**Background**

Spraying contractors and larger farms want to treat small or wet fields that a tractor can't enter. They need a folding six-rotor spraying drone with a 10 litre tank, carried to the field in a pickup. We sell through dealers, who also repair the machines. We plan 600 a year.

**Goals**

- Lift 10 litres of spray, up to 11 kg.
- Hover 22 minutes with an empty tank and at least 11 minutes with a full one.
- Cover a swath of 3.5 m from 2 m above the crop, and empty the tank within 5 minutes at 3 bar.
- Fold and open by hand, without tools, by one person.
- Let a dealer change a motor, its controller or a nozzle without soldering.

**Constraints**

- Folded size: at most 1.1 × 1.1 m in plan and 0.8 m high.
- Mass: at most 23 kg with batteries and an empty tank.
- Batteries: the packs that dealers already stock, 22.2 V and 22 Ah, 204 × 104 × 63 mm, 2.5 kg each.
- Spray tips and their strainers: ISO 8169, so that farmers can buy them anywhere.
- Liquid parts after the pump must bear 5 bar.
- The machine works in dust, rain and its own spray: IP65.
- Parts and labour: at most €3,000 without batteries.
- We are an assembly and light-machining shop. We have no carbon lay-up, and tooling must pay for itself within three years.

**Design reasoning**

**Lifting 31 kg on two packs**

The energy decides most of this machine. Two of the dealers' packs in series give 44.4 V and 977 Wh, of which I use 80%. I aim for 17.9 kg with packs and an empty tank, but a count piece by piece comes nearer 20.3 kg, so I size for that: 31.3 kg with 11 kg of spray, or 51 N a rotor.

With 654 mm propellers each disc has 0.336 m². The ideal power is 51 × √(51 / (2 × 1.2 × 0.336)) = about 405 W a rotor. With a propeller efficiency of 0.7 and 0.91 for motor and controller, six take 3.8 kW, which gives 12 minutes. Propellers of 560 mm would need 17% more and fall to about 10.5 minutes. At the brief's full 23 kg even the large ones would miss 11 minutes, so mass saved is flight time.

The rotors stand on a circle of 702 mm radius. Neighbours are then also 702 mm apart, which leaves 48 mm between discs. They turn opposite ways, so I need blades of both hands.

At about 3,600 rpm a fully laden hover takes 1.5 N m. I choose a direct-drive outrunner rated at 1.5 N m, 3 N m peak, with 180 rpm/V. Its 0.053 N m/A puts the peak at 57 A, inside an 80 A controller. The peak comes at no more than 5,300 rpm, where thrust is 51 × (5,300 / 3,600)² = about 110 N. That is my load case for every arm. The shaft runs in two 6900 bearings.

**Six arms in a pickup bed**

Open, the machine spans 2,058 mm; folded it gets 1,100 mm. The nozzles hang from the motors and reach 320 mm below the arms, and this settles the way of folding. If the arms fold down at 366 mm from the centre, the rods swing in to 46 mm from the centre, through the tank. If they fold up, the rods point out to 686 mm, which makes 1.37 m. So the arms fold sideways, 115° about upright bolts, and the rods stay upright. The motors come to rest 435 mm from the centre, and hubs and blade roots keep within about 0.96 m.

Each fold must be free of play when open. A ribbed collar runs 20 mm on a two-start thread of 8 mm lead, two and a half turns by hand, and wedges an 8° cone over both hinge halves. A clip on each hinge holds the neighbour's folded arm.

The arms are bought carbon tubes, cut and drilled, joined by mouldings in PA6-GF30. Arm halves laid up in one with their hinges would be lighter, but we can't lay them up and the price wouldn't bear buying them. The outer tube is 30 × 27 mm. At its pin holes the peak gives 110 N × 320 mm / 749 mm³ = 47 MPa. The inner tube is a 40 mm octagon, which can't turn in its seat.

In the body each inner arm lies in an open cradle under a bolted cap. Closed sockets would need six slides in the mould; cradles let the body release straight up and down. The bolt by the wall sees about 110 × 619 / 82 = 830 N, against 1.25 kN of preload at 1 N m. The nylon's creep eases that, so the preload left over time must be tested, and the bolts drawn up again before it nears 830 N. The spacers round these bolts stop 0.8 mm short, so that the bolts clamp the arm but can't crush it.

**Ten litres that stay put**

The tank hangs between the legs. A plain box under the packs would let the liquid run across its full width. I sink a hollow saddle into the tank's top instead: the packs lie over it, and it parts the liquid into two narrow wings. A low tail balances the nose, and its floor falls toward the sump. I estimate the centre of mass 9 mm ahead of the rotors' centre when full and 23 mm when empty.

At 600 a year the tank is rotation-moulded in HDPE with a 3 mm wall. That process gives no fine threads, so filler neck and outlet spout are made apart and welded on. Twenty welded pads with blind threads carry brackets, packs, pump and radar, and no screw pierces the wall. Four extruded brackets clamp the tank to the legs.

**From sump to fan**

The liquid passes a strainer, a flow meter and a bought 5 l/min diaphragm pump with a 5 bar bypass, then tees and hoses of 12 and 8 mm to four nozzles under the front and side motors. Four 110° tips at 0.6 l/min each empty 10 litres in 4.2 minutes. A sprung diaphragm in each nozzle stops drips. The outlets are set by a hexagon before welding, so one moulding lays the fan across the flight path on every arm. On each spraying arm the hose slides through a clip at the fold.

**Dry parts in a wet machine**

The electronics bay has a gasketed canopy, membrane vents, a drain valve and silicone bungs in the arms. The motor pods aren't sealed: each cover has a drain hole. So the controller inside is potted, and its plugs are sealed.

Each arm carries two power leads and a signal lead to a plug at the pod. Two loose turns in the bore give 80 mm of slack, of which the fold takes 70 mm. The pods are die-cast in A380, as 3,600 a year would be slow to mill; only their seats, threads and cable way are machined. The controller is screwed to the pod and touches the metal cover through a gap pad, and the propellers' wash cools it.

The two satellite receivers carry compasses, which want distance from the power leads. They stand on 102 mm masts, and the top is at 698 mm.

**Building and mending**

The body takes its inserts, vents, power board and camera first. Finished arms are bolted in, the drives plugged and clamped on, then come the landing gear, the tank with its pump, the rods and hoses, and the avionics. Canopy, masts, packs and propellers go on last. For service, four screws open a pod, two free its controller, and four more release the drive from the arm. A nozzle comes off its rod with two screws.

**Against the brief**

The model still lacks the changes called for below, and its release waits for all of them.

- Payload of 10 litres, 11 kg: thrust is met, as the 180 A allowed from the packs lifts (180 × 44.4 / 3,800)^(2/3) = 1.6 times the full weight. The drives' heat is to be tested, as the front rotors hover at or just over their continuous rating until some liquid is gone. Climb and wind draw on the peak. With the centre of mass 9 mm ahead, the front rotors carry 2% more than the mean and need 405 W / 0.7 / 377 rad/s × 1.02 = 1.57 N m. The 0.7 is a guess and the changes add mass, so the motor must be rated for at least 1.8, perhaps with a taller stator and bell.
- Hover: about 23 minutes empty and 12 full by calculation. The empty figure has little margin: 0.6 kg more makes it 23 × (20.3 / 20.9)^1.5 = 22 minutes, so the mass that the changes add must be counted first, and any excess saved elsewhere. Both are to be tested.
- Swath of 3.5 m: to be tested in the rotors' wash.
- Emptying within 5 minutes: met, 4.2 minutes at 3 bar.
- Folding by hand: no step needs a tool, but the force on collars and clips isn't shown and must be tried by one person. The blades must first be turned along the arms and the collars backed off. An open neighbour blocks the last part of each arm's swing, so all six are swung about 90° first and then closed.
- Repair without soldering: met for controller and nozzle. The motor is changed together with its pod, as the stator is bonded in; with its plug and screws that is met too.
- Folded size: met, about 0.96 m across and 0.70 m high.
- Mass of 23 kg: met, even at the heavier count of 20.3 kg.
- Packs and ISO 8169 tips: met for the tips and for the packs' size, voltage and mass. The model's packs also have a 200 A fuse link, protection board and thermistor; if the dealers' packs lack them, the machine needs its own.
- 5 bar: to be tested on rods, nozzles and fittings.
- IP65: to be tested. The battery plugs hang in the open and the motors are vented, so these are the doubtful places. The plugs need sealed boots, and the motors resin-coated windings and sealed bearings. Pump, flow meter, aerials and satellite receivers have no IP rating in the model yet and must be bought to IP65.
- €3,000: not costed, nor is the tooling's payback over 1,800 machines; both must be worked out before release. Bought straight tubes, the body without slides and the rotation-moulded tank serve it, and also the tooling limit.

Five weak spots remain. The hinge knuckle's neck takes most of the arm's lift in torsion; I estimate 56 MPa at the peak, and it needs a proof load. The blade eyes, in glass-filled nylon, need one too, at an estimated 64 MPa. Damp, this nylon breaks near 110 MPa, and sooner in shear: the outer hinge must be cast in A380, at some cost in mass, and the blade eyes thickened from 6 to 8 mm, for 48 MPa, with the hub's posts and the blade pins 2 mm longer. And the tank holds about 3.7 litres of air above the 10 litre mark, which a careless user could fill. A level sensor on the tank's outside, at that mark, must keep the motors from starting when the tank is overfilled. There is no stop button: the radio disarms the motors, and pulling either battery plug cuts the power. So that nobody reaches under turning blades for a plug, a lost link on the ground must stop the motors too. Last, a loose collar could let its arm swing in flight: each needs a mark that shows it home, and a vibration test to prove that it stays there.

design.py (build123d, millimetres) builds the pieces and their assembly, and ends with product, the parts list, where each made piece names the folder of its shop programs. Its other words: bodies: what moves as one, the first standing still; joins: how the copies of a body hold; joints: a tree, each at 0 in the pose drawn; stops: copies that meet at the end of a range; springs: their two ends; cables: drawn only; order: each copy with the way it comes from, and how far; show: about six seconds of the product at work; slings: cloth or cord fast to two bodies; carries: the load of its use; yearly: how many are made in a year; spec: the ratings, loads, sizes and flows of such a product; drives: what moves each axis; tools: tool points with their payload; balances: it walks, flies, swims or balances. Part 1 of 5:

FILE: design.py
"""Folding six-rotor crop sprayer with a 10 litre tank."""

import functools
from math import asin, atan2, cos, degrees, hypot, pi, radians, sin, sqrt, tan

from build123d import *


# Layout: the nose points to -y, and arm 1 along +x
MOTOR_R = 702
ARM_Z = 550
ARM_ANGLES = range(0, 360, 60)
SPRAY_ARMS = (0, 3, 4, 5)
MAST_ARMS = (0, 3)
DRAFT = 0.6
SLOPE = tan(radians(DRAFT))
CLEAR = {3: 3.4, 4: 4.5, 5: 5.5, 6: 6.6}  # clearance holes
CUT = Mode.SUBTRACT

# Centre body; heights are measured from the arm axes
FACE_R = 192
BODY_LOW, BODY_TOP = -35, 35
BODY_WALL, DECK_T = 2.9, 2.4
NOSE_T, CHEEK_T, WING_T = 43, 40, 37
WAIST = (150, 70)
WELL_R = 80
RIB = 1.3  # at its tip
RIB_RINGS = (119, 156)
RIB_TOP, RIB_BESIDE, LEG_RIB = 32, 47, 35
ARM_BOLTS, BOLT_BOSS_D, BOLT_RIB = (101, 165), 13, 9
SOCKET_BOSS, CRADLE, ARM_HOLE = 25.5, 23.6, 44
BOLT_TUBE, BOLT_TUBE_HOLE = (6, 4.2), 6.1  # the spacer on each cross bolt
CANOPY_SCREW_R = 176
PLATE_SCREWS = [*((x, y) for x in (-92, 92) for y in (-53, 53)), (0, -106), (0, 106)]
BOARD_SCREWS = [(x, y) for x in (-48, 48) for y in (-28, 28)]
BOARD_Z = -26
BOARD_D, BOARD_T = 124, 2
GROMMETS, GROMMET_D = [(64, -37), (-64, -37)], 18
DRAIN_AT, VALVE_HOLE = (24, -62), 4
BAY_VENTS, BAY_VENT_D = [(64, 37), (0, -74)], 20  # M20 x 1.5; air that warms by 1 K a minute stands 9 Pa above the outside, under 1 m for the barometer
# The tank's loom plugs into circular sockets to IEC 61076-2: locking thread, place, and the way that the plug points
LOOM_SOCKETS = {"Pump": (12, (0, 77), 170), "Radar": (8, (-67, 28), 135), "Meter": (8, (-58, 44), 135)}
PANEL_THREAD, PANEL_PITCH, PANEL_NOSE = {12: 16, 8: 10}, {12: 1.5, 8: 0.75}, {12: 10, 8: 8}
AERIALS_AT, AERIAL_THREAD, AERIAL_L = [(38, 138), (-38, 138)], 6.35, 104  # SMA sockets, 1/4-36
NOSE_RADAR_SIZE, NOSE_RADAR_Z, NOSE_LEAD, NOSE_RIB = (70, 28, 12), -19, (-46, -174), -169
SOCKET_R, SOCKET_PITCH = 44, 7.2  # XT60 power sockets on the board
SOCKET_PLACES = [*((SOCKET_R, a) for a in ARM_ANGLES), (53, 90), (53, 270)]
PACK_PADS, LEAD_HOLE = (24, 9), 4.5
PLATE_Z, PLATE_T = 36, 4  # on six posts it first resonates above 90 Hz; the rotors hover at 47 to 60
PLATE_W, PLATE_FLANK = 224, 60
PLATE_SLOTS, PLATE_SLOT_SIZE, PLATE_CORNER = (-48, 48), (96, 16), 12
GEL_PADS, GEL_W, GEL_T = [(x, y) for x in (-27, 27) for y in (-16, 16)], 14, 5

# Canopy; heights are measured from its rim
GASKET_T, GASKET_SQUEEZE = 2, 0.6
CANOPY_Z = BODY_TOP + GASKET_T - GASKET_SQUEEZE
CANOPY_WALL = 2
SKIRT = 21
SHOULDER_TOP, SHOULDER_ALONG, SHOULDER_ACROSS = (-28, 72), 305, 560  # its crown (y, z) and its two radii
SHOULDER_STEP, STEP_PLAN = 6, [(0, -6), (170, -58), (170, 100), (-170, 100), (-170, -58)]  # each shoulder steps down behind its crown
SPINE_TOP, SPINE_R = (-10, 80), 305
WELL_D, WELL_FLOOR = 7.6, 2.2  # screw wells

# Camera head, about its own axis
CAMERA_Z = 19
CAMERA_W, CAMERA_H, CAMERA_DEPTH, CAMERA_NECK = 144, 51, 32, 17
LAMP_X, LAMP_D, LENS_D = 51, 26, 23
BEZEL_WINDOW = (132, 35)
CAMERA_BOLTS = (-22, 22)
CAMERA_LEAD = (9, -4)
LAMP_SCREWS = [(-32, 0), (32, 0)]
LAMP_BOARD_Z, LAMP_LEAD = 27, 18

# Arm; x runs outward along it
INNER_AF, INNER_WALL = 40, 1.5
INNER_START = WELL_R + 3
RING_D, RING_L, RING_FLANGE = 52, 6, 1.5
RING_GASKET, RING_SQUEEZE = (RING_D, ARM_HOLE - 0.4, 3), 1.1  # closed-cell foam
BUNG_AT, BUNG_T = 170, 6
ARM_LEADS, MAST_LEAD = [(8, 0, 4.2), (-8, 0, 4.2), (7, -9, 2.2)], (-7, 9, 2.2)  # y, z and diameter: plus, minus and signal; the antenna
MAST_R = 234
FOLD_R, FOLD_T = 366, 34
FOLD_RANGE = 115
SLEEVE_START, SLEEVE_END, SLEEVE_AF = -70, -10, 46.6
SLEEVE_BOLTS, GLUE_PORT = (-55, -28), 8
CHEEK_IN, CHEEK_OUT, LUG_R = 17.5, 21.6, 8
KNUCKLE_R, KNUCKLE_H, HEEL_R = 7, 16.5, 11
KNUCKLE_BACK, KNUCKLE_FRONT, KNUCKLE_FILLET = -4, LUG_R - 0.2, 2.5  # the knuckle's neck, which the arm's lift twists
WEB_AT, WEB_T = -13.4, 2.6  # the web that joins the cheeks behind the knuckle's heel
BARREL_D, BARREL_L = 39, 72
THREAD_D, THREAD_DEPTH, THREAD_FLANK, COLLAR_LEAD = 38.6, 1.5, 20, 8  # the collar's moulded thread: trapezoidal, two starts, right-handed
THREAD_PLAY, RIDGE_Z, RIDGE_SPAN = 0.4, 30, 170  # in the collar it is one ridge a start, which plain cores release
STOP_D, STOP_L = 40.6, 6  # the ring on the barrel's end, which stops the collar
SCARF, SCARF_T = 34, -7
COLLAR_D, COLLAR_AT, COLLAR_L, COLLAR_RIBS = 51, 12, 56, 18
COLLAR_TRAVEL, COLLAR_TAPER, CONE_L = 20, 8, 10
CLIP_W, CLIP_D, CLIP_MOUTH, CLIP_GRIP = 10, 44, 31, 50  # it grips the next arm so far from that arm's motor
CLIP_STOW, CLIP_HEEL_W, CLIP_WINDOW = 18.7, 3, (-9.5, -6.5, -11, 11)
CLIP_WASHER, CLIP_SQUEEZE = (10, 4.3, 1), 0.3
TUBE_D, TUBE_WALL = 30, 1.5
TUBE_SEAT, BUSH_FLANGE, TUBE_PIN_AT = 3.5, 1.5, 16  # from the fold
TUBE_STOP = -40  # the pod's face, from the motor's axis
TUBE_START, TUBE_END = FOLD_R + TUBE_SEAT + BUSH_FLANGE, MOTOR_R + TUBE_STOP - 0.5
SPRING_PIN_D = 4

# Drive, about the motor's axis; heights are measured from the arm's axis
POD_D, POD_LOW, POD_TOP, POD_WALL = 74, -9.5, 10, 2.2
COVER_T, ROD_COVER_T = 2, 4
COVER_SCREW_R, COVER_SCREW_ANGLES = 32, (45, 135, 225, 305)  # one is out of step, so that a cover goes on one way only
CLAMP_END, CLAMP_D, CLAMP_GAP = -80, 36, 1
CLAMP_SCREWS = [(x, y) for x in (-72, -63) for y in (-20, 20)]
CLAMP_PAD, CLAMP_POCKETS = (-78, -57, 6, 19.5), (-72.5, -62.5)  # from, to, half width and top
KEY_AT, KEY_D, KEY_H = -67, 4, 2  # a stud in the saddle enters the tube and keeps the rotor upright
BEARING_BORE, BEARING_D, BEARING_W = 10, 22, 6  # 6900
BEARING_Z = (8, 24)
PRELOAD_WASHER = (21.6, 17.8, 0.3, 1.2)  # outside, bore, sheet and fitted height; free it is 2.06 high, and it presses with 30 N
STATOR_D, STATOR_H, STATOR_BORE, STATOR_Z = 62, 15, 27, 15
MAGNET_D = 69.4
PHASE_HOLE, PHASE_PLUG_D = (22, 0), 12
ESC_BOSSES, ESC_BOSS_D, ESC_SEAT = [(-4, 20.5), (10, -19)], 7, -4.8  # they pilot the controller, one way only, before it meets the phase plug
THERMAL_PAD, THERMAL_SQUEEZE = (30, 1.5), 0.3
COVER_DRAIN = (0, 30)
BELL_LOW, BELL_TOP = 11, 41
BELL_T, BELL_BORE, MAGNET_Z = 4.5, 68, (13, 31)
BELL_BOSS_D, BELL_BOSS_Z = 30, 32
VENTS, VENT_Z, VENT_H, VENT_CUTTER, VENT_R = 10, 33.5, 2.5, 16, 41
SHAFT_HEAD_D, SHAFT_HEAD_H, SHAFT_SEAT_D = 15, 1.5, 13
HUB_SCREWS = [(x, y) for x in (-10, 10) for y in (-6, 6)]
HUB_T, HUB_W, HUB_PAD_D, HUB_PAD_T, HUB_WEB = 9, 20, 32, 5, 8
POST_Y, POST_D = 17, 8
PIVOT_Y, PIVOT_D = 35, 8
PIVOT_WASHER = (14, 8.05, 0.5)  # shims to DIN 988
FRICTION_WASHER = (14, 8.2, 0.15, 0.6)  # free it is 1.08 high: 15 to 35 N over the stack's scatter, or 0.07 N m, which leaves a blade 0.2 degrees off line in hover
STRAP_T, HUB_STRAP_W = 4, 16
ROOT_T, ROOT_R = 6, 12
ROOT_Z = 2 * PIVOT_WASHER[2] + FRICTION_WASHER[3]
POST_H = ROOT_Z + ROOT_T + PIVOT_WASHER[2]
GATE_PAD = 1.5  # it keeps the gate's scar out of the eye's loaded crown
PROP_R = 327
PROP_PITCH = 224  # 8.8 inch
# radius, leading edge, trailing edge, thickness
BLADE_ROWS = [(48, 10, -10, 5.2), (58, 11, -12, 5.2), (70, 14, -19, 5), (84, 17, -27, 4.7), (100, 18, -31, 4.4), (130, 19, -30, 3.8), (170, 18, -26, 3.2),
              (215, 16, -21, 2.6), (260, 13, -15, 2.1), (300, 10, -10, 1.8), (PROP_R, 7, -8, 1.6)]
BLADE_RANGE = 180 - degrees(asin((ROOT_R + POST_D / 2) / (PIVOT_Y - POST_Y)))

# Spray rod and nozzle
MOUNT_D, MOUNT_AF, MOUNT_L = 32, 29, 29.5
MOUNT_SCREWS, MOUNT_TAPPED = (-11.5, 11.5), 7.5
ROD_D, ROD_BORE, ROD_L = 22, 12, 183
ROD_SOCKET, SPIGOT_D, SPIGOT_L, SPIGOT_BORE = 18, 16, 20, 7.5  # the rod's top in its mount, and the nozzle's spigot in the rod
CORD, GROOVE_AT, GROOVE_W, GROOVE_DEPTH = 1.5, 3.5, 2.1, 1.2  # O-ring seats, ISO 3601, from the spigot's end
SET_AT, SET_DEPTH = 6, 2  # set screws, from the socket's mouth
STEP_AT, SEAL_STEP, SEAL_LEAD_IN = 9, 2, 20  # past the screws each bore narrows, so that its O-ring passes their holes untouched
PORT_DROP, PORT_TILT = 26.5, 15
G18, G18_PITCH = 9.728, 0.907  # pipe thread G1/8
G14, G14_PITCH = 13.157, 1.337  # pipe thread G1/4
SEAL_T, SEAL_SQUEEZE = 1.5, 0.3
NOZZLE_TOP, NOZZLE_NECK, NOZZLE_LOW = 16, -30, -45
VALVE_D, VALVE_BACK, VALVE_SEAT = 30, -13, 30
VALVE_TURN = -120
NOZZLE_PITCH = 1.5  # M30 x 1.5 for the knob
BAYONET_D, BAYONET_LUG_D, BAYONET_Z, BAYONET_W, BAYONET_TURN = 18.4, 22, (-37.5, -34.5), 8, 90
NOZZLE_SEAM, INDEX_AF, INDEX_L = -27, 16.6, 3  # the outlet's weld, and the hexagon that sets its lugs
TIP_FLANGE_D, TIP_FLANGE, TIP_D, TIP_AF, TIP_L = 15, 2.3, 12.4, 10.4, 30  # tips and strainers to ISO 8169
PLUNGER_T, SPRING_FITTED, SPRING_D, SPRING_WIRE = 5.8, 18.2, 9, 0.9

# Landing gear
SKID_X, SKID_Z, SKID_L, SKID_D = 296, 23.5, 570, 30
FOAM_L = 174
LEG_FOOT = Vector(SKID_X, 88, SKID_Z)
LEG_HEAD = Vector(137, 55, ARM_Z + BODY_LOW)
LEG_D, LEG_WALL = 22, 1.5
LEG_WAY = (LEG_HEAD - LEG_FOOT).normalized()
LEG_SPAN = (LEG_HEAD - LEG_FOOT).length
LEG_START, LEG_END = 19, LEG_SPAN - 9
LEG_LEAN = degrees(atan2(hypot(LEG_WAY.X, LEG_WAY.Y), LEG_WAY.Z))
TEE_LEAN = degrees(asin(-LEG_WAY.Y))
TEE_D, TEE_L, TEE_NECK, TEE_H, TEE_BOLT, TEE_BLEND = 36, 44, 28, 67, 55, 4
SOCKET_L, FLANGE_T = 56, 4
SOCKET_CLAMP = (-26, -47)
LEG_PIN_Z, LEG_PIN_L = -36.5, 28  # the tank and the packs hang on these pins
FLANGE_SCREWS = [(u, v) for u in (-22, 4) for v in (-20, 20)]
BRACKET_AT, BRACKET_L, BRACKET_REACH, BRACKET_SCREW = 316, 32, 25, 22
BRACKET_CLAMP = (-9, 9)
CORNERS = [(1, 1), (-1, 1), (-1, -1), (1, -1)]

# Tank, in the product's frame
TANK_WALL, TANK_ROUND, TANK_BLEND = 3, 9, 6
DECK_Z, TRAY_Z, RAIL_Z = 382, 354, 394
TANK_REAR = 120
TAIL_END, TAIL_LOW, TAIL_WAIST, TAIL_TOP = 334, 234, 261, 314
TAIL_WELL = (50, 172)  # half the width and the end of the well through the tail, which drains the saddle and clears the pump
SADDLE, SADDLE_Z = [(76, -124), (76, -88), (108, -88), (108, 60), (50, 60), (50, 200)], 262  # half the plan, and the floor, of the hollow under the packs
NOSE_Y, NOSE_R = -265, 74
ARCH_AT, ARCH_R, ARCH_RISE = (0, -248, 191), 100, 22  # the hollow under the nose
FILLER_TILT, FILLER_Z = 8, 373
NECK_D, NECK_H, NECK_PITCH, FILLER_HOLE = 114, 42.5, 3, 114.3
FILLER_CAP_D, FILLER_CAP_Z, FILLER_CAP_RIBS = 150, (16, 47), 18
TETHER_W, TETHER_PIN = 20, (-72, 6)
SUMP_Y, SUMP_D, SUMP_Z = -103, 58, 133
SPOUT_L, SPOUT_PITCH, SUMP_HOLE = 14, 2, 40  # M58 x 2
KEEL_LINE = ((-110, 178), (45, 190), (135, 262))
INSERT_D, INSERT_H = 16, 8
TRAY_SCREWS = [(x, y) for x in (-93, 93) for y in (-91, 91)]
PACK_W, PACK_L, PACK_H, PACK_Y = 104, 204, 63, -14
TRAY_T, PAD_T = 2, 5
TRAY_WINDOWS, TRAY_WINDOW_SIZE = [(x, y) for x in (-52, 52) for y in (-38, 38)], (70, 56)
STRAP_Y, STRAP_W = (-66, 66), 20
PUMP_SCREWS = [(x, y) for x in (-36, 36) for y in (-14, 22)]  # all four pads stand wholly on the flat of the belly
RADAR_SCREWS = [(x, y) for x in (-38, 38) for y in (-18, 18)]
RADAR_ASIDE = 26  # the suction hose stays out of the height radar's beam
PLUG_AT = (211, -7, 449)


# Features ---------------------------------------------------------------------------------------------------------------

def boss(d, a, b, d2=None, mode=Mode.ADD):
    """A cylinder from point a to point b, or a cone that ends at diameter d2."""
    way = Vector(b) - Vector(a)
    base = Plane(origin=a, z_dir=way)
    add(Solid.make_cone(d / 2, d2 / 2, way.length, base) if d2 else Solid.make_cylinder(d / 2, way.length, base), mode=mode)


def hole(d, a, b, d2=None):
    boss(d, a, b, d2, CUT)


def drilled(d, a, b):
    """A drilled hole whose full diameter ends at b."""
    way = Vector(b) - Vector(a)
    turned([(0, 0), (d, 0), (d, way.length), (0, way.length + 0.3 * d)], Plane(origin=a, z_dir=way), CUT)


def core_d(d, pitch):
    """The bore in which an inside thread is cut."""
    return d - 1.08 * pitch


def holes(d, places, z0, z1):
    """A pattern of holes, each from height z0 to z1 of its place."""
    with Locations(*places):
        hole(d, (0, 0, z0), (0, 0, z1))


def post(d, z0, z1, at=(0, 0), mode=Mode.ADD):
    """An upright boss or cored hole, d across at z0, that narrows toward z1 by the draft."""
    boss(d, (*at, z0), (*at, z1), d - 2 * SLOPE * abs(z1 - z0), mode)


def peg(d, z0, z1, at):
    """A drafted upright cone, as a solid for patterns that are added or cut in one go."""
    return Solid.make_cone(d / 2, d / 2 - SLOPE * abs(z1 - z0), abs(z1 - z0), Plane((*at, z0), z_dir=(0, 0, z1 - z0)))


def pin(d, z0, z1, at=(0, 0)):
    """An upright cylinder, likewise."""
    return Solid.make_cylinder(d / 2, abs(z1 - z0), Plane((*at, min(z0, z1))))


def turned(profile, plane=Plane.XY, mode=Mode.ADD):
    """Revolves an outline of (diameter, height) about the plane's normal."""
    outline = Face(Wire.make_polygon([plane.from_local_coords((d / 2, 0, z)) for d, z in profile]))
    revolve(outline, Axis(plane.origin, plane.z_dir), mode=mode)


def inset(points, by):
    """An anticlockwise polygon with each side moved inward."""
    moved = []
    for before, here, after in zip(points[-1:] + points[:-1], points, points[1:] + points[:1]):
        a, b = (Vector(here) - Vector(before)).normalized(), (Vector(after) - Vector(here)).normalized()
        shift = Vector(-a.Y - b.Y, a.X + b.X) * (by / (1 + a.dot(b)))
        moved.append((here[0] + shift.X, here[1] + shift.Y))
    return moved


def lofted(levels, plane=Plane.XY):
    """A flat-faced solid through polygons with parallel sides, each given as (height, points)."""
    return faceted([[plane.from_local_coords((*p, z)) for p in points] for z, points in levels])


def faceted(rings):
    """A flat-faced solid through rings of corners."""
    sides = [(a[k - 1], a[k], b[k], b[k - 1]) for a, b in zip(rings, rings[1:]) for k in range(len(a))]
    return Solid(Shell([Face(Wire.make_polygon(corners)) for corners in (rings[0], *sides, rings[-1])])).fix()


def prism(points, z0, z1, plane=Plane.XY, draft=0.0, mode=Mode.ADD):
    """Extrudes an anticlockwise polygon from z0 to z1; it narrows by the draft."""
    add(lofted([(z0, points), (z1, inset(points, tan(radians(draft)) * abs(z1 - z0)))], plane), mode=mode)


def parted(points, z0, parting, z1):
    """A prism that is drafted both ways from its parting."""
    return lofted([(z0, inset(points, SLOPE * (parting - z0))), (parting, points), (z1, inset(points, SLOPE * (z1 - parting)))])


def oblong(x0, x1, y0, y1):
    return [(x0, y0), (x1, y0), (x1, y1), (x0, y1)]


def regular(across, sides, turn=0):
    """A regular polygon by its width across flats, with a flat toward the angle turn."""
    return [spun((across / 2, across / 2 * tan(pi / sides)), turn + 360 * k / sides) for k in range(sides)]


def spun(point, angle):
    c, s = cos(radians(angle)), sin(radians(angle))
    return (point[0] * c - point[1] * s, point[0] * s + point[1] * c, *point[2:])


def both_sides(half):
    """Completes the right half of an outline by its mirror image."""
    return half + [(-x, y) for x, y in half[::-1]]


def slot(length, width, z0, z1, draft=DRAFT, at=(0, 0), turn=0, mode=Mode.ADD):
    """A round-ended prism, which has its length and width at z0 and narrows toward z1."""
    less = 2 * tan(radians(draft)) * abs(z1 - z0)
    with BuildSketch(mode=Mode.PRIVATE) as wide:
        SlotOverall(length, width, rotation=turn)
    with BuildSketch(mode=Mode.PRIVATE) as narrow:
        SlotOverall(length - less, width - less, rotation=turn)
    add(Solid.make_loft([Pos(*at, z) * end.sketch.wire() for z, end in ((z0, wide), (z1, narrow))], ruled=True), mode=mode)


def rounded_box(length, width, height, radius, z=0):
    """A box with round upright corners, standing on height z."""
    with BuildSketch(Plane.XY.offset(z), mode=Mode.PRIVATE) as plan:
        RectangleRounded(length, width, radius)
    extrude(plan.sketch, amount=height)


def facing(origin, way, across=None):
    """A place whose z points along way."""
    return Location(Plane(origin=origin, z_dir=way, x_dir=across) if across else Plane(origin=origin, z_dir=way))


def leg_frame(sx, sy, along):
    """On a leg's axis: z up the leg, x outward, square to the plane of that side's two legs."""
    foot, way = Vector(sx * LEG_FOOT.X, sy * LEG_FOOT.Y, LEG_FOOT.Z), Vector(sx * LEG_WAY.X, sy * LEG_WAY.Y, LEG_WAY.Z)
    return facing(foot + way * along, way, (sx * LEG_WAY.Z, 0, -LEG_WAY.X))


def flange_frame(sx, sy):
    """Under the body at a leg's head: z up, x toward the leg's foot."""
    return facing((sx * LEG_HEAD.X, sy * LEG_HEAD.Y, LEG_HEAD.Z), (0, 0, 1), (-sx * LEG_WAY.X, -sy * LEG_WAY.Y, 0))


def point(place, *xyz):
    return tuple((place * Pos(*xyz)).position)


# Centre body, canopy and camera -----------------------------------------------------------------------------------------

OUTLINE = both_sides([spun((FACE_R, -NOSE_T), -60), spun((FACE_R, CHEEK_T), -60), (WAIST[0], -WAIST[1]), (FACE_R, -WING_T),
                      (FACE_R, WING_T), WAIST, spun((FACE_R, -CHEEK_T), 60), spun((FACE_R, NOSE_T), 60)])
RIM = inset(OUTLINE, SLOPE * BODY_TOP)
CANOPY_SCREWS = [spun((CANOPY_SCREW_R, 0), a) for a in ARM_ANGLES]
LEG_SCREWS = [point(flange_frame(*corner), *uv, 0)[:2] for corner in CORNERS for uv in FLANGE_SCREWS]
CAMERA = Location((0, OUTLINE[0][1], 0), (90 - DRAFT, 0, 0)) * Pos(0, CAMERA_Z, 0)
ARM_BORE, ARM_HOLE_DEPTH = INNER_AF + 0.2, BODY_WALL + 0.6
CAMERA_HOLES = [*((x, 0, CLEAR[3]) for x in CAMERA_BOLTS), (*CAMERA_LEAD, 8)]


def half_octagon(across, side, start=0.0):
    """The upper (1) or lower (-1) half of an octagon, with draft on its upright flats; it begins at height start."""
    flat, corner = across / 2, across / 2 * tan(pi / 8)
    foot = flat + SLOPE * (corner - side * start)
    return [(foot, start), (flat, side * corner), (corner, side * flat), (-corner, side * flat), (-flat, side * corner), (-foot, start)][::side]


def arm_channel(grow=0.0):
    """The cradle of an inner arm, open upward, with the cable notch into the well."""
    def trough(across, r0, r1):
        return lofted([(r, half_octagon(across + 2 * grow, -1, BODY_TOP + 2)) for r in (r0, r1)], Plane.YZ)

    end = FACE_R - BODY_WALL + grow
    cradle = trough(INNER_AF, INNER_START - 1, FACE_R) & lofted([(z, oblong(INNER_START - grow - SLOPE * z, end + SLOPE * z, -30, 30)) for z in (-25, BODY_TOP + 2)])
    room = lofted([(z, oblong(INNER_START + 1, end - 1, -CRADLE - 0.6 - SLOPE * z, CRADLE + 0.6 + SLOPE * z)) for z in (DECK_T / 2, BODY_TOP + 2)])
    return cradle + room + trough(30, WELL_R - 3, INNER_START + 2)


def insert_seat(d, length, z0, z1, at):
    """The plain seat of an insert, and the drafted hole that cores out the rest of its boss."""
    seat = z0 + (length + 0.3) * (1 if z1 > z0 else -1)
    return pin(d + 1, z0, seat, at) + peg(d + 0.6, seat, z1, at)


def body_well(grow=0.0):
    """The hexagonal well in the middle of the body."""
    floor = BODY_LOW + DECK_T - grow
    return lofted([(floor, regular(2 * (WELL_R + grow), 6)), (BODY_TOP + 2, regular(2 * (WELL_R + grow + SLOPE * (BODY_TOP + 2 - floor)), 6))])


def body_ribs():
    """Sockets and ribs on both sides of the deck"""
    root = RIB / 2 + SLOPE * RIB_TOP
    rings = [parted(regular(2 * (r + root), 6), -RIB_TOP, 0, RIB_TOP) - lofted([(z, regular(2 * (r - root + SLOPE * abs(z)), 6)) for z in (-RIB_TOP - 1, 0, RIB_TOP + 1)])
             for r in RIB_RINGS]
    sector = [lofted([(r, half_octagon(2 * CRADLE - 1, -1)) for r in (WELL_R, FACE_R)], Plane.YZ),
              *(parted(oblong(WELL_R, FACE_R, t - root, t + root), -1, 0, RIB_TOP) for t in (-CRADLE - 2, CRADLE + 2)),
              *(parted(oblong(RIB_RINGS[1], FACE_R, t - root, t + root), -RIB_TOP, 0, 0.5) for t in (-BOLT_RIB, BOLT_RIB)),
              Rot(Z=30) * parted(oblong(WELL_R, FACE_R + 10, -root, root), -RIB_TOP, 0, RIB_TOP),
              *(parted(oblong(*RIB_RINGS, t - root, t + root), -1, 0, RIB_TOP) for t in (-RIB_BESIDE, RIB_BESIDE))]
    with BuildPart(mode=Mode.PRIVATE) as ribs:
        add([parted(regular(2 * (INNER_START + 0.3), 6), BODY_LOW, 0, RIB_TOP), *rings, *(Rot(Z=a) * s for a in ARM_ANGLES for s in sector),
             *(parted(oblong(*sorted(sx * r for r in RIB_RINGS), sy * LEG_RIB - root, sy * LEG_RIB + root), -RIB_TOP, 0, 0.5) for sx, sy in CORNERS)])
        add(parted(oblong(-21, 21, NOSE_RIB - root, NOSE_RIB + root), -RIB_TOP, 0, 0.5))
        add(lofted([(z, oblong(-24, 24, -FACE_R - 20, NOSE_RIB - root - SLOPE * z)) for z in (-RIB_TOP - 1, 0)]), mode=CUT)  # room for the radar
        add(parted(inset(OUTLINE, 1), -50, 0, 50), mode=Mode.INTERSECT)
    return ribs.part


@functools.cache
def body_moulding():
    bolts = [spun((r, 0), a) for a in ARM_ANGLES for r in ARM_BOLTS]
    with BuildPart() as body:
        add(parted(OUTLINE, BODY_LOW, 0, BODY_TOP))
        for side in (1, -1):
            prism(inset(OUTLINE, BODY_WALL - SLOPE * BODY_TOP), side * (BODY_TOP + 1), side * DECK_T / 2, draft=DRAFT, mode=CUT)
        add([body_ribs(),
             *(peg(BOLT_BOSS_D, -20.5, -SOCKET_BOSS, at) for at in bolts),
             *(peg(8.8, 0, PLATE_Z, at) for at in PLATE_SCREWS),
             *(peg(10.2, 0, BODY_LOW, at) for at in LEG_SCREWS),
             *(peg(4.6, 0, -RIB_TOP, (sx * (RIB_RINGS[0] - 2), sy * RIB_RINGS[0] * tan(pi / 6))) for sx, sy in CORNERS)])
        add([body_well() - [peg(8, BODY_LOW + 1, BOARD_Z, at) for at in BOARD_SCREWS],
             *(Rot(Z=angle) * arm_channel() for angle in ARM_ANGLES),
             *(pin(4, BOARD_Z, BOARD_Z - 6.6, at) for at in BOARD_SCREWS),
             *(pin(GROMMET_D, BODY_LOW, BODY_LOW + 4, at) for at in GROMMETS),
             *(pin(BAY_VENT_D + 0.2, BODY_LOW, BODY_LOW + 4, at) for at in BAY_VENTS),
             *(pin(PANEL_THREAD[size] + 0.2, BODY_LOW, BODY_LOW + 4, at) for size, at, _ in LOOM_SOCKETS.values()),
             pin(VALVE_HOLE, BODY_LOW, BODY_LOW + 4, DRAIN_AT), pin(8, -DECK_T, DECK_T, NOSE_LEAD), *(pin(CLEAR[6], -DECK_T, DECK_T, at) for at in AERIALS_AT),
             *(pin(CLEAR[6], -30, -19, at) for at in bolts),
             *(insert_seat(3, 6, PLATE_Z, DECK_T / 2, at) for at in PLATE_SCREWS),
             *(insert_seat(4, 8, BODY_LOW, -DECK_T / 2, at) for at in LEG_SCREWS)], mode=CUT)
    return body.part


def make_centre_body():
    with BuildPart() as body:
        add(body_moulding())
        point_in = Solid.make_cone(ARM_HOLE / 2, 0, 0.3 * ARM_HOLE, Plane((0, 0, ARM_HOLE_DEPTH))) + pin(ARM_HOLE, -1, ARM_HOLE_DEPTH)
        add([*(CAMERA * pin(d, 1, -4, (x, y)) for x, y, d in CAMERA_HOLES), *(Rot(Z=a) * Location((FACE_R, 0, 0), (0, -90, 0)) * point_in for a in ARM_ANGLES)], mode=CUT)
    return body.part


SOCKET_CAP = (INNER_START + 2, FACE_R - BODY_WALL - 2)


def socket_cap_room(grow=0.0):
    return lofted([(r, half_octagon(INNER_AF + 2 * grow, 1)) for r in (SOCKET_CAP[0] - 20, SOCKET_CAP[1] + 20)], Plane.YZ)


def make_socket_cap():
    """Clamps an inner arm in its cradle, and stands 1 mm clear of the deck; the bolt next to the wall takes the rotor's lift."""
    root = RIB / 2 + SLOPE * RIB_TOP
    with BuildPart() as cap:
        add(lofted([(r, half_octagon(2 * CRADLE - 1, 1)) for r in (SOCKET_CAP[0] - 1, SOCKET_CAP[1] + 1)], Plane.YZ))
        add([lofted([(0, oblong(r - root, r + root, -CRADLE + 1, CRADLE - 1)), (RIB_TOP, oblong(r - RIB / 2, r + RIB / 2, -CRADLE + 1.4, CRADLE - 1.4))]) for r in RIB_RINGS])
        prism(oblong(*SOCKET_CAP, -30, 30), DECK_T / 2 + 1, CANOPY_Z, draft=DRAFT, mode=Mode.INTERSECT)
        add([*(peg(BOLT_BOSS_D, 20.5, SOCKET_BOSS, (r, 0)) for r in ARM_BOLTS), peg(8, 21, CANOPY_Z, (CANOPY_SCREW_R, 0))])
        add([socket_cap_room(), *(pin(CLEAR[6], 19, 30, (r, 0)) for r in ARM_BOLTS), insert_seat(3, 6, CANOPY_Z, 23, (CANOPY_SCREW_R, 0))], mode=CUT)
    return cap.part


@functools.cache
def canopy_body(depth):
    """The canopy as one solid: its skin at depth 0, its room at the depth of its wall."""
    def flanks(half, lean):
        plan = inset(both_sides(half), depth / cos(radians(lean)))
        add(lofted([(15, plan), (85, inset(plan, 70 * tan(radians(lean))))]), mode=Mode.INTERSECT)

    y, z = SHOULDER_TOP
    with BuildPart() as step:
        prism(inset(STEP_PLAN, -depth), 90, 30, draft=10)
        add(facing((0, 0, z - SHOULDER_ACROSS), (0, 1, 0), (0, 0, -1)) * pin(2 * (SHOULDER_ACROSS - SHOULDER_STEP - depth), -120, 120), mode=CUT)
    with BuildPart() as shoulder:
        with BuildSketch(Plane.YZ):
            with Locations((y, z - SHOULDER_ALONG)):
                Circle(SHOULDER_ALONG - depth)
            Rectangle(600, 300, mode=Mode.INTERSECT)
        axis = Axis((0, 0, z - SHOULDER_ACROSS), (0, 1, 0))
        revolve(shoulder.pending_faces[0].rotate(axis, -25), axis, 50)
        add(step.part, mode=CUT)
        flanks([(112, -230), (152, -70), (152, 70), (112, 230)], 16)
    with BuildPart() as spine:
        y, z = SPINE_TOP
        boss(2 * (SPINE_R - depth), (-150, y, z - SPINE_R), (150, y, z - SPINE_R))
        flanks([(62, -210), (124, -50), (124, 60), (66, 210)], 40)
    with BuildPart() as canopy:
        prism(oblong(-210, 210, -210, 210), -5, SKIRT - depth)
        add(lofted([(SKIRT - 1 - depth, oblong(-196, 196, -62, 62)), (SKIRT + 7 - depth, oblong(-140, 140, -30, 30))]))
        add(shoulder.part)
        add(spine.part)
        prism(inset(RIM, depth - tan(radians(1)) * bool(depth)), -1 if depth else 0, 90, draft=1, mode=Mode.INTERSECT)
    return canopy.part


def make_canopy():
    with BuildPart() as wells:
        with Locations(*CANOPY_SCREWS):
            post(WELL_D + 2 * CANOPY_WALL + 1, 60, 0)
        add(canopy_body(CANOPY_WALL / 2), mode=Mode.INTERSECT)
    with BuildPart() as canopy:
        add(canopy_body(0))
        add(canopy_body(CANOPY_WALL), mode=CUT)
        add(wells.part)
        with Locations(*CANOPY_SCREWS):
            post(WELL_D + 1, 60, WELL_FLOOR, mode=CUT)
        holes(CLEAR[3], CANOPY_SCREWS, 0, WELL_FLOOR)
    return canopy.part


GASKET_PLAN = (RIM, inset(RIM, 4))


def make_canopy_gasket():
    with BuildPart() as gasket:
        with BuildSketch():
            Polygon(*GASKET_PLAN[0], align=None)
            Polygon(*GASKET_PLAN[1], align=None, mode=CUT)
        extrude(amount=GASKET_T)
    return gasket.part


def make_controller_plate():
    with BuildPart() as plate:
        with BuildSketch() as plan:
            half = [(PLATE_W / 2, -PLATE_FLANK), (PLATE_W / 2, PLATE_FLANK), (0, PLATE_W / 2)]
            Polygon(*half, *((-x, -y) for x, y in half), align=None)
            fillet(plan.vertices(), PLATE_CORNER)
            with Locations(*[(x, 0) for x in PLATE_SLOTS]):
                SlotOverall(*PLATE_SLOT_SIZE, rotation=90, mode=CUT)
            with Locations(*PLATE_SCREWS):
                Circle(CLEAR[3] / 2, mode=CUT)
        extrude(amount=PLATE_T)
    return plate.part


def make_distribution_board():
    with BuildPart() as board:
        with BuildSketch():
            Circle(BOARD_D / 2)
            with Locations(*BOARD_SCREWS):
                Circle(1.6, mode=CUT)
            with Locations(*(spun((r, side * SOCKET_PITCH / 2), a) for r, a in SOCKET_PLACES for side in (1, -1)), *((side * x, 0) for x in PACK_PADS for side in (1, -1))):
                Circle(LEAD_HOLE / 2, mode=CUT)
        extrude(amount=BOARD_T)
    return board.part


CAMERA_FRONT = CAMERA_NECK + CAMERA_DEPTH
FACE_Z, FACE_T, FACE_RIM = CAMERA_FRONT - 3.5, 2, 1.6
LAMP_BOARD_SIZE, LAMP_BOARD_T = (128, 26), 1.6


def camera_room(grow=0.0):
    """The room in the camera housing."""
    with BuildPart(mode=Mode.PRIVATE) as room:
        slot(CAMERA_W - 5.6 + 2 * grow, CAMERA_H - 5.6 + 2 * grow, CAMERA_FRONT + 1, CAMERA_NECK + 2.4 - grow, 1)
        slot(104 + 2 * grow, 27 + 2 * grow, CAMERA_NECK + 3, 2.4 - grow, 1)
    return room.part


def make_camera_housing():
    with BuildPart() as housing:
        slot(CAMERA_W, CAMERA_H, CAMERA_FRONT, CAMERA_NECK, 1)
        slot(109, 32, CAMERA_NECK, 0, 1)
        for side, high in ((1, 6), (-1, 1.5)):  # the crest above and the chin below
            base, top = side * (CAMERA_H / 2 - 1.5), side * (CAMERA_H / 2 + high)
            prism([(-33, base), (33, base), (24, top), (-24, top)][::side], CAMERA_FRONT - 0.01, CAMERA_NECK + 6, draft=1)
        prism([(-29, CAMERA_H / 2), (29, CAMERA_H / 2), (24.2, CAMERA_H / 2 + 4), (-24.2, CAMERA_H / 2 + 4)], CAMERA_NECK + 5, CAMERA_FRONT - 2.4, draft=1, mode=CUT)
        add(camera_room(), mode=CUT)
        slot(CAMERA_W - 2 * FACE_RIM, CAMERA_H - 2 * FACE_RIM, CAMERA_FRONT, FACE_Z, 1, mode=CUT)
        for at in LAMP_SCREWS:
            post(6.6, 1, LAMP_BOARD_Z, at)
            hole(2.4, (*at, LAMP_BOARD_Z), (*at, 3), 1.9)
        for x, y, d in CAMERA_HOLES:
            hole(d, (x, y, 0), (x, y, 3))
    return housing.part


FACE_SIZE = (CAMERA_W - 2 * FACE_RIM - 0.4, CAMERA_H - 2 * FACE_RIM - 0.4)
FACE_HOLES = [(-LAMP_X, LAMP_D + 0.1), (0, LENS_D + 0.1), (LAMP_X, LAMP_D + 0.1)]


def make_camera_face():
    with BuildPart() as face:
        with BuildSketch():
            SlotOverall(*FACE_SIZE)
            for x, d in FACE_HOLES:
                with Locations((x, 0)):
                    Circle(d / 2, mode=CUT)
        extrude(amount=FACE_T)
    return face.part


BEZEL_T = CAMERA_FRONT - FACE_Z - FACE_T


def make_camera_bezel():
    with BuildPart() as bezel:
        with BuildSketch():
            SlotOverall(*FACE_SIZE)
            SlotOverall(*BEZEL_WINDOW, mode=CUT)
        extrude(amount=BEZEL_T)
    return bezel.part


def make_lamp_board():
    with BuildPart() as board:
        with BuildSketch():
            RectangleRounded(*LAMP_BOARD_SIZE, 6)
            with Locations(*LAMP_SCREWS):
                Circle(1.6, mode=CUT)
        extrude(amount=LAMP_BOARD_T)
    return board.part


# Arms -------------------------------------------------------------------------------------------------------------------

INNER_END = FOLD_R + SLEEVE_END - 3
INNER_HOLES = [*ARM_BOLTS, *(FOLD_R + u for u in SLEEVE_BOLTS)]
MAST_HOLE, MAST_FLATS = 9, 8  # the flats clock the mast's socket
INNER_BORE = INNER_AF - 2 * INNER_WALL


def inner_arm(mast):
    with BuildPart() as arm:
        with BuildSketch(Plane.YZ.offset(INNER_START)):
            RegularPolygon(INNER_AF / 2, 8, major_radius=False, rotation=22.5)
            RegularPolygon(INNER_BORE / 2, 8, major_radius=False, rotation=22.5, mode=CUT)
        extrude(amount=INNER_END - INNER_START)
        holes(BOLT_TUBE_HOLE, [(r, 0) for r in INNER_HOLES], -INNER_AF, INNER_AF)
        if mast:
            with BuildSketch():
                with Locations((MAST_R, 0)):
                    Circle(MAST_HOLE / 2 + 0.05)
                    Rectangle(2 * MAST_HOLE, MAST_FLATS + 0.05, mode=Mode.INTERSECT)
            extrude(amount=INNER_AF, mode=CUT)
    return arm.part


def make_inner_arm():
    return inner_arm(False)


def make_mast_arm():
    return inner_arm(True)


def make_arm_tube():
    """The holes for the two pins and for the pod's stud lie in one plane, which sets the rotor's axis."""
    with BuildPart() as tube:
        with BuildSketch(Plane.YZ.offset(TUBE_START)):
            Circle(TUBE_D / 2)
            Circle(TUBE_D / 2 - TUBE_WALL, mode=CUT)
        extrude(amount=TUBE_END - TUBE_START)
        holes(SPRING_PIN_D, [(FOLD_R + TUBE_PIN_AT, 0)], -TUBE_D, TUBE_D)
        holes(KEY_D + 0.1, [(MOTOR_R + KEY_AT, 0)], 0, -TUBE_D)
    return tube.part


SEAT_BORE, BUSH_BORE, BUSH_L = 25, 20, 7


def make_tube_bush():
    """Its bell mouth keeps the leads off the tube's sawn end and the hinge's edges; z = 0 lies on that end"""
    inner, mouth = TUBE_D - 2 * TUBE_WALL - 0.1, 0.4 - TUBE_SEAT - BUSH_FLANGE
    with BuildPart() as bush:
        turned([(BUSH_BORE, mouth + 4), (BUSH_BORE + 0.6, mouth + 2), (BUSH_BORE + 1.8, mouth + 0.6), (BUSH_BORE + 3.2, mouth), (SEAT_BORE - 0.3, mouth), (SEAT_BORE - 0.2, -BUSH_FLANGE), (TUBE_D - 0.2, -BUSH_FLANGE),
                (TUBE_D - 0.2, 0), (inner, 0), (inner - 0.15, BUSH_L - 0.6), (inner - 1.2, BUSH_L), (BUSH_BORE + 2.4, BUSH_L)])
    return bush.part


def make_socket_ring():
    """Bonded on the arm all round, it holds the gasket against the body's wall; z points outward."""
    with BuildPart() as ring:
        post(RING_D, 0, RING_FLANGE)
        post(RING_D - 3, 0, RING_L)
        with PolarLocations(RING_D / 2 - 1.3, 32):
            prism(oblong(-1, 1.2, -1.2, 1.2), 0, RING_L - 0.6, draft=2)
        prism(regular(ARM_BORE + 0.05, 8), 0, RING_L, draft=DRAFT, mode=CUT)
    return ring.part


def make_socket_gasket():
    return ring(*RING_GASKET)


def bung(leads):
    """Shuts the arm's bore against water, outboard of the body's bolts. Each of its holes grips a lead"""
    with BuildPart() as plug:
        prism(regular(INNER_BORE + 1.2, 8), 0, BUNG_T, Plane.YZ, 3)
        for y, z, d in leads:
            hole(d, (0, y, z), (BUNG_T, y, z))
    return plug.part


def make_arm_bung():
    return bung(ARM_LEADS)


def make_mast_bung():
    return bung([*ARM_LEADS, MAST_LEAD])


def sleeve_top(u):
    return SLEEVE_AF / 2 - SLOPE * (SLEEVE_END - u - 3)


# At the root the spacers stop 0.8 short, twice the stack's scatter: the bolts clamp the arm and can be drawn up again, but can't crush it
ARM_SPACER = (*BOLT_TUBE, 2 * SOCKET_BOSS - 0.8)
# At the bonded hinge each spacer reaches through all that its bolt clamps, so that no preload rests on nylon or carbon
HINGE_SPACER, LONG_HINGE_SPACER = ((*BOLT_TUBE, round(2 * sleeve_top(u), 1)) for u in SLEEVE_BOLTS)


def make_arm_spacer():
    return ring(*ARM_SPACER)


def make_hinge_spacer():
    return ring(*HINGE_SPACER)


def make_long_hinge_spacer():
    return ring(*LONG_HINGE_SPACER)


SIDE_WALL = SLEEVE_AF / 2
CONE_START, COLLAR_RESERVE = SCARF - CONE_L, COLLAR_AT - LUG_R
THREAD_ROOT, COLLAR_BORE, COLLAR_PITCH = THREAD_D - 2 * THREAD_DEPTH, THREAD_D + THREAD_PLAY, COLLAR_LEAD // 2
STOP_AT = BARREL_L - STOP_L
# A shoulder in the collar meets the ring once the tongue is free
COLLAR_SKIRT, COLLAR_SHOULDER = STOP_D + 0.6, STOP_AT - COLLAR_TRAVEL - COLLAR_AT


def helical(section, span):
    """Sweeps a section of (diameter, height) along the collar's thread about z; halfway it passes -x at height 0."""
    path = Helix(COLLAR_LEAD, COLLAR_LEAD * span / 360, THREAD_D / 2, mode=Mode.PRIVATE)
    swept = Solid.sweep(Face(Wire.make_polygon([(d / 2, 0, z) for d, z in section])), path, is_frenet=True)
    return Location((0, 0, -COLLAR_LEAD * span / 720), (0, 0, 180 - span / 2)) * swept

def ridge(crest, span):
    """A length of the thread's ridge, on the barrel or in the collar, with its foot sunk in the wall."""
    mean = (THREAD_D + THREAD_ROOT + THREAD_PLAY) / 2
    foot, rise = mean + 1.8 * (mean - crest), tan(radians(THREAD_FLANK)) / 2
    half = (COLLAR_PITCH - THREAD_PLAY) / 4
    tip, base = half - rise * abs(crest - mean), half + rise * abs(foot - mean)
    return helical([(foot, -base), (crest, -tip), (crest, tip), (foot, base)], span)


def taper_d(u):
    """The cone in the collar. It bears all round: on the inner half's tongue and, opposite, on the outer half's barrel."""
    return BARREL_D + 0.2 + 2 * tan(radians(COLLAR_TAPER)) * (SCARF - u)


def inner_hinge_moulding():
    """The origin lies on the arm's axis, level with the fold's pivot."""
    with BuildPart() as cheeks:
        for side in (1, -1):
            prism(oblong(-45, 45, *sorted((side * CHEEK_IN, side * CHEEK_OUT))), SLEEVE_END, LUG_R + 1, Plane.YZ, DRAFT)
            prism(oblong(-45, 45, *sorted((side * CHEEK_IN, side * CHEEK_OUT))), SLEEVE_END, SLEEVE_END - 3, Plane.YZ, DRAFT)
        with BuildSketch(Plane.XY.offset(-30)) as plan:
            edge = FOLD_T + LUG_R
            Polygon((SLEEVE_END - 3, -edge + 3), (SLEEVE_END, -edge - 0.2), (LUG_R, -edge), (LUG_R, edge), (SLEEVE_END, edge + 0.2), (SLEEVE_END - 3, edge - 3), align=None)
            fillet(plan.vertices().group_by(Axis.X)[-1], LUG_R - 1)
        extrude(amount=60, mode=Mode.INTERSECT)
    with BuildPart() as tongue:
        turned([(0, SLEEVE_END), (taper_d(CONE_START) + 0.7, SLEEVE_END), (taper_d(CONE_START), CONE_START), (taper_d(SCARF), SCARF), (0, SCARF)], Plane.YZ)
        prism(oblong(-30, SCARF_T, -30, 30), SLEEVE_END, SCARF, Plane.YZ, DRAFT, Mode.INTERSECT)
    with BuildPart() as web:
        back = oblong(SIDE_WALL - 2, FOLD_T + LUG_R + 0.2, -CHEEK_OUT, CHEEK_OUT)
        prism(back, SLEEVE_END, WEB_AT - WEB_T, Plane.YZ, DRAFT)
        chamfer(web.edges().filter_by(Axis.Z).sort_by_distance((WEB_AT - WEB_T, 2 * FOLD_T, 0))[0], WEB_T - 1)
        prism(oblong(SIDE_WALL, 2 * FOLD_T, -CHEEK_IN, CHEEK_IN), SLEEVE_END, WEB_AT, Plane.YZ, DRAFT, CUT)
    with BuildPart() as hinge:
        prism(regular(SLEEVE_AF, 8), SLEEVE_END, SLEEVE_START, Plane.YZ, DRAFT)
        prism(oblong(-SIDE_WALL, SIDE_WALL, -CHEEK_OUT, CHEEK_OUT), SLEEVE_END, SLEEVE_END - 3, Plane.YZ, DRAFT)
        prism(oblong(SIDE_WALL - 3.4, SIDE_WALL, -CHEEK_IN - 1, CHEEK_IN + 1), SLEEVE_END, KNUCKLE_BACK - 1, Plane.YZ, DRAFT)
        prism(oblong(-SIDE_WALL, 3.4 - SIDE_WALL, -1.4, 1.4), SLEEVE_END, LUG_R, Plane.YZ, DRAFT)  # the clip's stop
        add(cheeks.part)
        prism(oblong(SIDE_WALL, 2 * FOLD_T, -SIDE_WALL, SIDE_WALL), SLEEVE_END, WEB_AT, Plane.YZ, mode=CUT)
        add(web.part)
        add(tongue.part)
        hole(TUBE_D + 4, (SCARF, 0, 0), (SLEEVE_END, 0, 0), TUBE_D + 3)
        turned([(0, 0), (TUBE_D, 0), (SEAT_BORE + 1.4, -0.8), (SEAT_BORE, -2), (SEAT_BORE + 2, -3), (0, -3)], Plane.YZ.offset(SLEEVE_END), CUT)  # the leads' way, without an edge
        prism(regular(ARM_BORE + 2 * SLOPE * (SLEEVE_END - 3 - SLEEVE_START), 8), SLEEVE_START, SLEEVE_END - 3, Plane.YZ, DRAFT, CUT)
    return hinge.part


HINGE_HOLES = [((0, FOLD_T), 5.1), ((0, -FOLD_T), 4.1), *(((u, 0), BOLT_TUBE_HOLE) for u in SLEEVE_BOLTS)]
GLUE_PORT_AT = sum(SLEEVE_BOLTS) / 2


def make_inner_hinge():
    with BuildPart() as hinge:
        add(inner_hinge_moulding())
        for at, d in HINGE_HOLES:
            hole(d, (*at, -30), (*at, 30))
        holes(GLUE_PORT, [(GLUE_PORT_AT, 0)], 0, 30)
    return hinge.part


NECK_CORES = [(2.8, (4, 14), 11), (4.6, (2.4, 19), 1.5), (4.6, (2.4, 27), 1.5)]  # diameter, place and floor of the holes that thin the knuckle's neck


def outer_hinge_bore():
    """The core leaves stock for boring the tube's seat."""
    with BuildPart(mode=Mode.PRIVATE) as core:
        turned([(0, 0), (SEAT_BORE, 0), (SEAT_BORE + 0.1, TUBE_SEAT + 0.3), (TUBE_D - 1.4, TUBE_SEAT + 0.3), (TUBE_D - 0.1, BARREL_L + 1), (0, BARREL_L + 1)], Plane.YZ)
    return core.part


def outer_hinge_moulding():
    heel = 180 + degrees(asin((FOLD_T - SIDE_WALL - 2) / HEEL_R)) - FOLD_RANGE
    tip = Vector(spun((HEEL_R, 0), heel)) + Vector(0, FOLD_T)
    first, half_turn, flat = COLLAR_AT + RIDGE_Z - COLLAR_PITCH // 2, ridge(THREAD_D, RIDGE_SPAN), THREAD_ROOT / 2 - 0.1
    with BuildPart() as barrel:
        boss(THREAD_ROOT, (SCARF, 0, 0), (BARREL_L, 0, 0))
        add([Location((u, 0, 0), (0, 90, turn)) * half_turn for u in range(first, STOP_AT + COLLAR_PITCH, COLLAR_PITCH) for turn in (0, 180)])
        turned([(THREAD_ROOT - 0.3, BARREL_L), (THREAD_ROOT - 0.3, STOP_AT), (STOP_D, STOP_AT), (STOP_D, BARREL_L)], Plane.YZ, CUT)  # the ring's seat
        add(parted(oblong(SCARF - 1, BARREL_L + 1, -flat, flat), -25, 0, 25), mode=Mode.INTERSECT)  # flats at the parting, where grit leaves too
    with BuildPart() as blend:  # rounds the neck into the barrel, under the collar's mouth
        sunk = KNUCKLE_FRONT - 0.3
        boss(BARREL_D + 2 * KNUCKLE_FILLET, (sunk - 1, 0, 0), (sunk + KNUCKLE_FILLET, 0, 0))
        with Locations(Plane.YZ.offset(sunk + KNUCKLE_FILLET)):
            Torus(BARREL_D / 2 + KNUCKLE_FILLET, KNUCKLE_FILLET, mode=CUT)
        add(parted(oblong(0, COLLAR_AT, 8, FOLD_T), -KNUCKLE_H, 0, KNUCKLE_H), mode=Mode.INTERSECT)
    with BuildPart() as hinge:
        turned([(0, 0), (BARREL_D, 0), (BARREL_D, CONE_START - 1.5), (taper_d(CONE_START), CONE_START), (taper_d(SCARF), SCARF), (THREAD_ROOT - 0.6, SCARF + 1.2), (0, SCARF + 1.2)], Plane.YZ)
        add(barrel.part)
        add([lofted([(z, oblong(-5, u + SLOPE * abs(z), -30, t + SLOPE * abs(z))) for z in (-25, 0, 25)]) for u, t in ((SCARF, SCARF_T), (0.3, 30))], mode=CUT)
        for side in (1, -1):
            prism(oblong(-5, LUG_R + 0.4, -30, 30), side * (CHEEK_IN - 0.3), side * 25, mode=CUT)
            post(2 * KNUCKLE_R, 0, side * KNUCKLE_H, (0, FOLD_T))
            slot(HEEL_R + 4, 4, 0, side * KNUCKLE_H, at=tuple((tip + Vector(0, FOLD_T)) / 2)[:2], turn=heel)
        add(parted([(0.8, 8), (KNUCKLE_FRONT, 8), (KNUCKLE_FRONT, FOLD_T), (KNUCKLE_BACK, FOLD_T), (KNUCKLE_BACK, 20), (0.8, 13)], -KNUCKLE_H, 0, KNUCKLE_H))
        add(blend.part)
        add(outer_hinge_bore(), mode=CUT)
        for side in (1, -1):
            post(4.6, side * KNUCKLE_H, 0, (0, FOLD_T), CUT)
            for d, at, floor in NECK_CORES:
                post(d, side * KNUCKLE_H, side * floor, at, CUT)
    return hinge.part


def make_outer_hinge():
    with BuildPart() as hinge:
        add(outer_hinge_moulding())
        hole(TUBE_D + 0.1, (TUBE_SEAT, 0, 0), (BARREL_L, 0, 0))
        hole(5.1, (0, FOLD_T, -20), (0, FOLD_T, 20))
        holes(SPRING_PIN_D, [(TUBE_PIN_AT, 0)], -BARREL_D, BARREL_D)
    return hinge.part


def make_collar():
    """z points outward. It locks in two and a half turns, and its 8 degree cone holds by friction. The cone wedges 4 mm before its face would meet the cheeks, which takes up 1.1 mm of scatter and wear on the diameter."""
    with BuildPart() as collar:
        mouth = CONE_START - COLLAR_RESERVE
        turned([(taper_d(mouth) + 0.2, 0), (COLLAR_D - 3.4, 0), (COLLAR_D - 4.7, COLLAR_L - 1), (COLLAR_D - 6.2, COLLAR_L), (COLLAR_SKIRT + 0.4, COLLAR_L), (COLLAR_SKIRT, COLLAR_SHOULDER),
                (COLLAR_BORE + 0.1, COLLAR_SHOULDER), (COLLAR_BORE, RIDGE_Z + 2), (COLLAR_BORE, RIDGE_Z - 2), (taper_d(SCARF), SCARF - COLLAR_AT), (taper_d(mouth), mouth - COLLAR_AT)])
        add([Location((0, 0, RIDGE_Z), (0, 0, turn)) * ridge(THREAD_ROOT + THREAD_PLAY, RIDGE_SPAN) for turn in (0, 180)])
        with PolarLocations(0, COLLAR_RIBS):
            root, crest = COLLAR_D / 2 - 3.5, COLLAR_D / 2
            add(lofted([(0, oblong(root, crest, -3.3, 3.3)), (COLLAR_L - 8, oblong(root, crest - 0.6, -2.8, 2.8)), (COLLAR_L - 3, oblong(root, root + 0.6, -2.7, 2.7))]))
    return collar.part


def make_collar_ring():
    """Bonded on the barrel behind the thread; z points outward."""
    with BuildPart() as stop:
        turned([(THREAD_ROOT - 0.15, 0), (STOP_D, 0), (STOP_D - 0.2, STOP_L - 0.8), (STOP_D - 1.8, STOP_L), (THREAD_ROOT - 0.25, STOP_L)])
    return stop.part


# Swung out to CLIP_OUT, the clip's jaw stands square round the motor clamp of the arm that folds toward it
CLIP_OUT = FOLD_RANGE + 30
GRIPPED = Vector(FOLD_R, FOLD_T) + Vector(spun((MOTOR_R - FOLD_R - CLIP_GRIP, -FOLD_T), FOLD_RANGE))
JAW_X, JAW_Y, _ = spun(tuple(GRIPPED - Vector(spun((FOLD_R, -FOLD_T), 60))), -60 - CLIP_OUT)
CLIP_CRANK = JAW_Y / (JAW_X + CLIP_D / 2)
CLIP_RANGE, CLIP_HIGH = CLIP_OUT - CLIP_STOW, CHEEK_IN - CLIP_WASHER[2] + CLIP_SQUEEZE
# There its heel meets a rib of the hinge
CLIP_HEEL = (FOLD_T - SIDE_WALL + SLOPE * (LUG_R - 2 - SLEEVE_END) - CLIP_HEEL_W / 2 * sin(radians(CLIP_OUT))) / -cos(radians(CLIP_OUT))


def clip_moulding():
    """About its pivot; the cranked shank leads to a jaw that opens toward -x and snaps 2.5 mm a side over the clamp."""
    def cranked(points, half, slope=SLOPE):
        return faceted([[(x, CLIP_CRANK * x + y, z) for x, z in inset(points, slope * abs(y))] for y in (-half, 0, half)])

    high, half = CLIP_HIGH, CLIP_W / 2
    edge = [(JAW_X + 14, 13), (-28, 13), (-16, high - 0.4), (-2, high - 0.4)]
    with BuildPart() as clip:
        boss(10, (0, 0, -high), (0, 0, high))
        add([cranked([*((x, 1 - z) for x, z in edge), *((x, z - 1) for x, z in edge[::-1])], 1.7),
             *(cranked([*((x, up * (z - 2.6)) for x, z in edge), *((x, up * z) for x, z in edge[::-1])][::up], half - 1.5) for up in (1, -1)),
             *(cranked(oblong(x - 1.1, x + 1.1, -z, z), half - 1.7) for x, z in ((-12, 15), (-21, 13), (-30, 11.5)))])
        add(cranked(oblong(*CLIP_WINDOW), half, -2 * SLOPE), mode=CUT)
        prism(oblong(-CLIP_HEEL_W / 2, CLIP_HEEL_W / 2, -12, 12), CLIP_HEEL, 4, Plane.XZ, -1)
        for side in (1, -1):
            boss(CLIP_D, (JAW_X, JAW_Y, 0), (JAW_X, JAW_Y + side * half, 0), CLIP_D - 0.2)
        for side in (1, -1):
            hole(CLAMP_D + 0.2, (JAW_X, JAW_Y, 0), (JAW_X, JAW_Y + side * CLIP_W, 0), CLAMP_D + 0.6)
            prism([(JAW_X - 24, -CLIP_MOUTH / 2 - 5), (JAW_X - 11, -CLIP_MOUTH / 2), (JAW_X, -CLIP_MOUTH / 2), (JAW_X, CLIP_MOUTH / 2), (JAW_X - 11, CLIP_MOUTH / 2), (JAW_X - 24, CLIP_MOUTH / 2 + 5)],
                  side * half - JAW_Y, -JAW_Y, Plane.XZ, 1, CUT)
            prism([(JAW_X - x, JAW_Y + side * y) for x, y in ((3, half), (3, half + 1), (18, half + 1), (18, half - 3.6))][::side], -CLIP_D, CLIP_D, mode=CUT)  # the tips lead in beside the pod's lug
            post(4, side * high, 0, mode=CUT)
    return clip.part


def make_arm_clip():
    with BuildPart() as clip:
        add(clip_moulding())
        hole(4.2, (0, 0, -20), (0, 0, 20))
    return clip.part


MAST_FOOT_H, MAST_FOOT_AF, MAST_D, MAST_BORE, MAST_L = 15, 12, 4, 2.8, 102
MAST_FOOT_TOP = [(8, MAST_FOOT_H), (14, MAST_FOOT_H - 9)]
# Heights are measured from the top of the socket's flange
JACK_HEAD, JACK_L, JACK_STUD, JACK_BORE, JACK_THREAD = 1.5, 15, 6, 5, 8  # M8 x 1
MAST_FOOT_Z, MAST_SEAT, PLUG_SHOULDER, PLUG_SLEEVE = 0.5, 8.5, 9, 5.5
MAST_KEY, MAST_NOTCH = 1.2, 2  # one line of keys runs from the socket through plug and mast to the compass
MAST_FOOT_SEAT, MAST_FOOT_TAPPED = PLUG_SHOULDER - MAST_FOOT_Z, 7


def make_mast_foot():
    """A union nut: it draws the mast's keyed plug onto its socket, and the mast doesn't turn with it"""
    with BuildPart() as foot:
        turned([(JACK_THREAD, 0), (14, 0), *MAST_FOOT_TOP[::-1], (PLUG_SLEEVE + 0.1, MAST_FOOT_H), (PLUG_SLEEVE + 0.1, MAST_FOOT_SEAT), (JACK_THREAD - 1, MAST_FOOT_SEAT),
                (JACK_THREAD - 1, MAST_FOOT_TAPPED), (JACK_THREAD, MAST_FOOT_TAPPED)])
        prism(regular(MAST_FOOT_AF, 6, 30), 0, MAST_FOOT_H, mode=Mode.INTERSECT)
    return foot.part


def mast_key(inner, outer, z0, z1, mode=Mode.ADD):
    """A key toward the nose between two diameters, or its keyway."""
    half = MAST_KEY / 2 + (0.02 if mode == CUT else 0)
    prism(oblong(-half, half, -outer / 2, -inner / 2), z0, z1, mode=mode)


def make_mast():
    with BuildPart() as mast:
        add(ring(MAST_D, MAST_BORE, MAST_L))
        mast_key(0, MAST_D + 1, 0, MAST_NOTCH + 0.2, CUT)
        mast_key(0, MAST_D + 1, MAST_L, MAST_L - MAST_NOTCH - 0.2, CUT)
    return mast.part
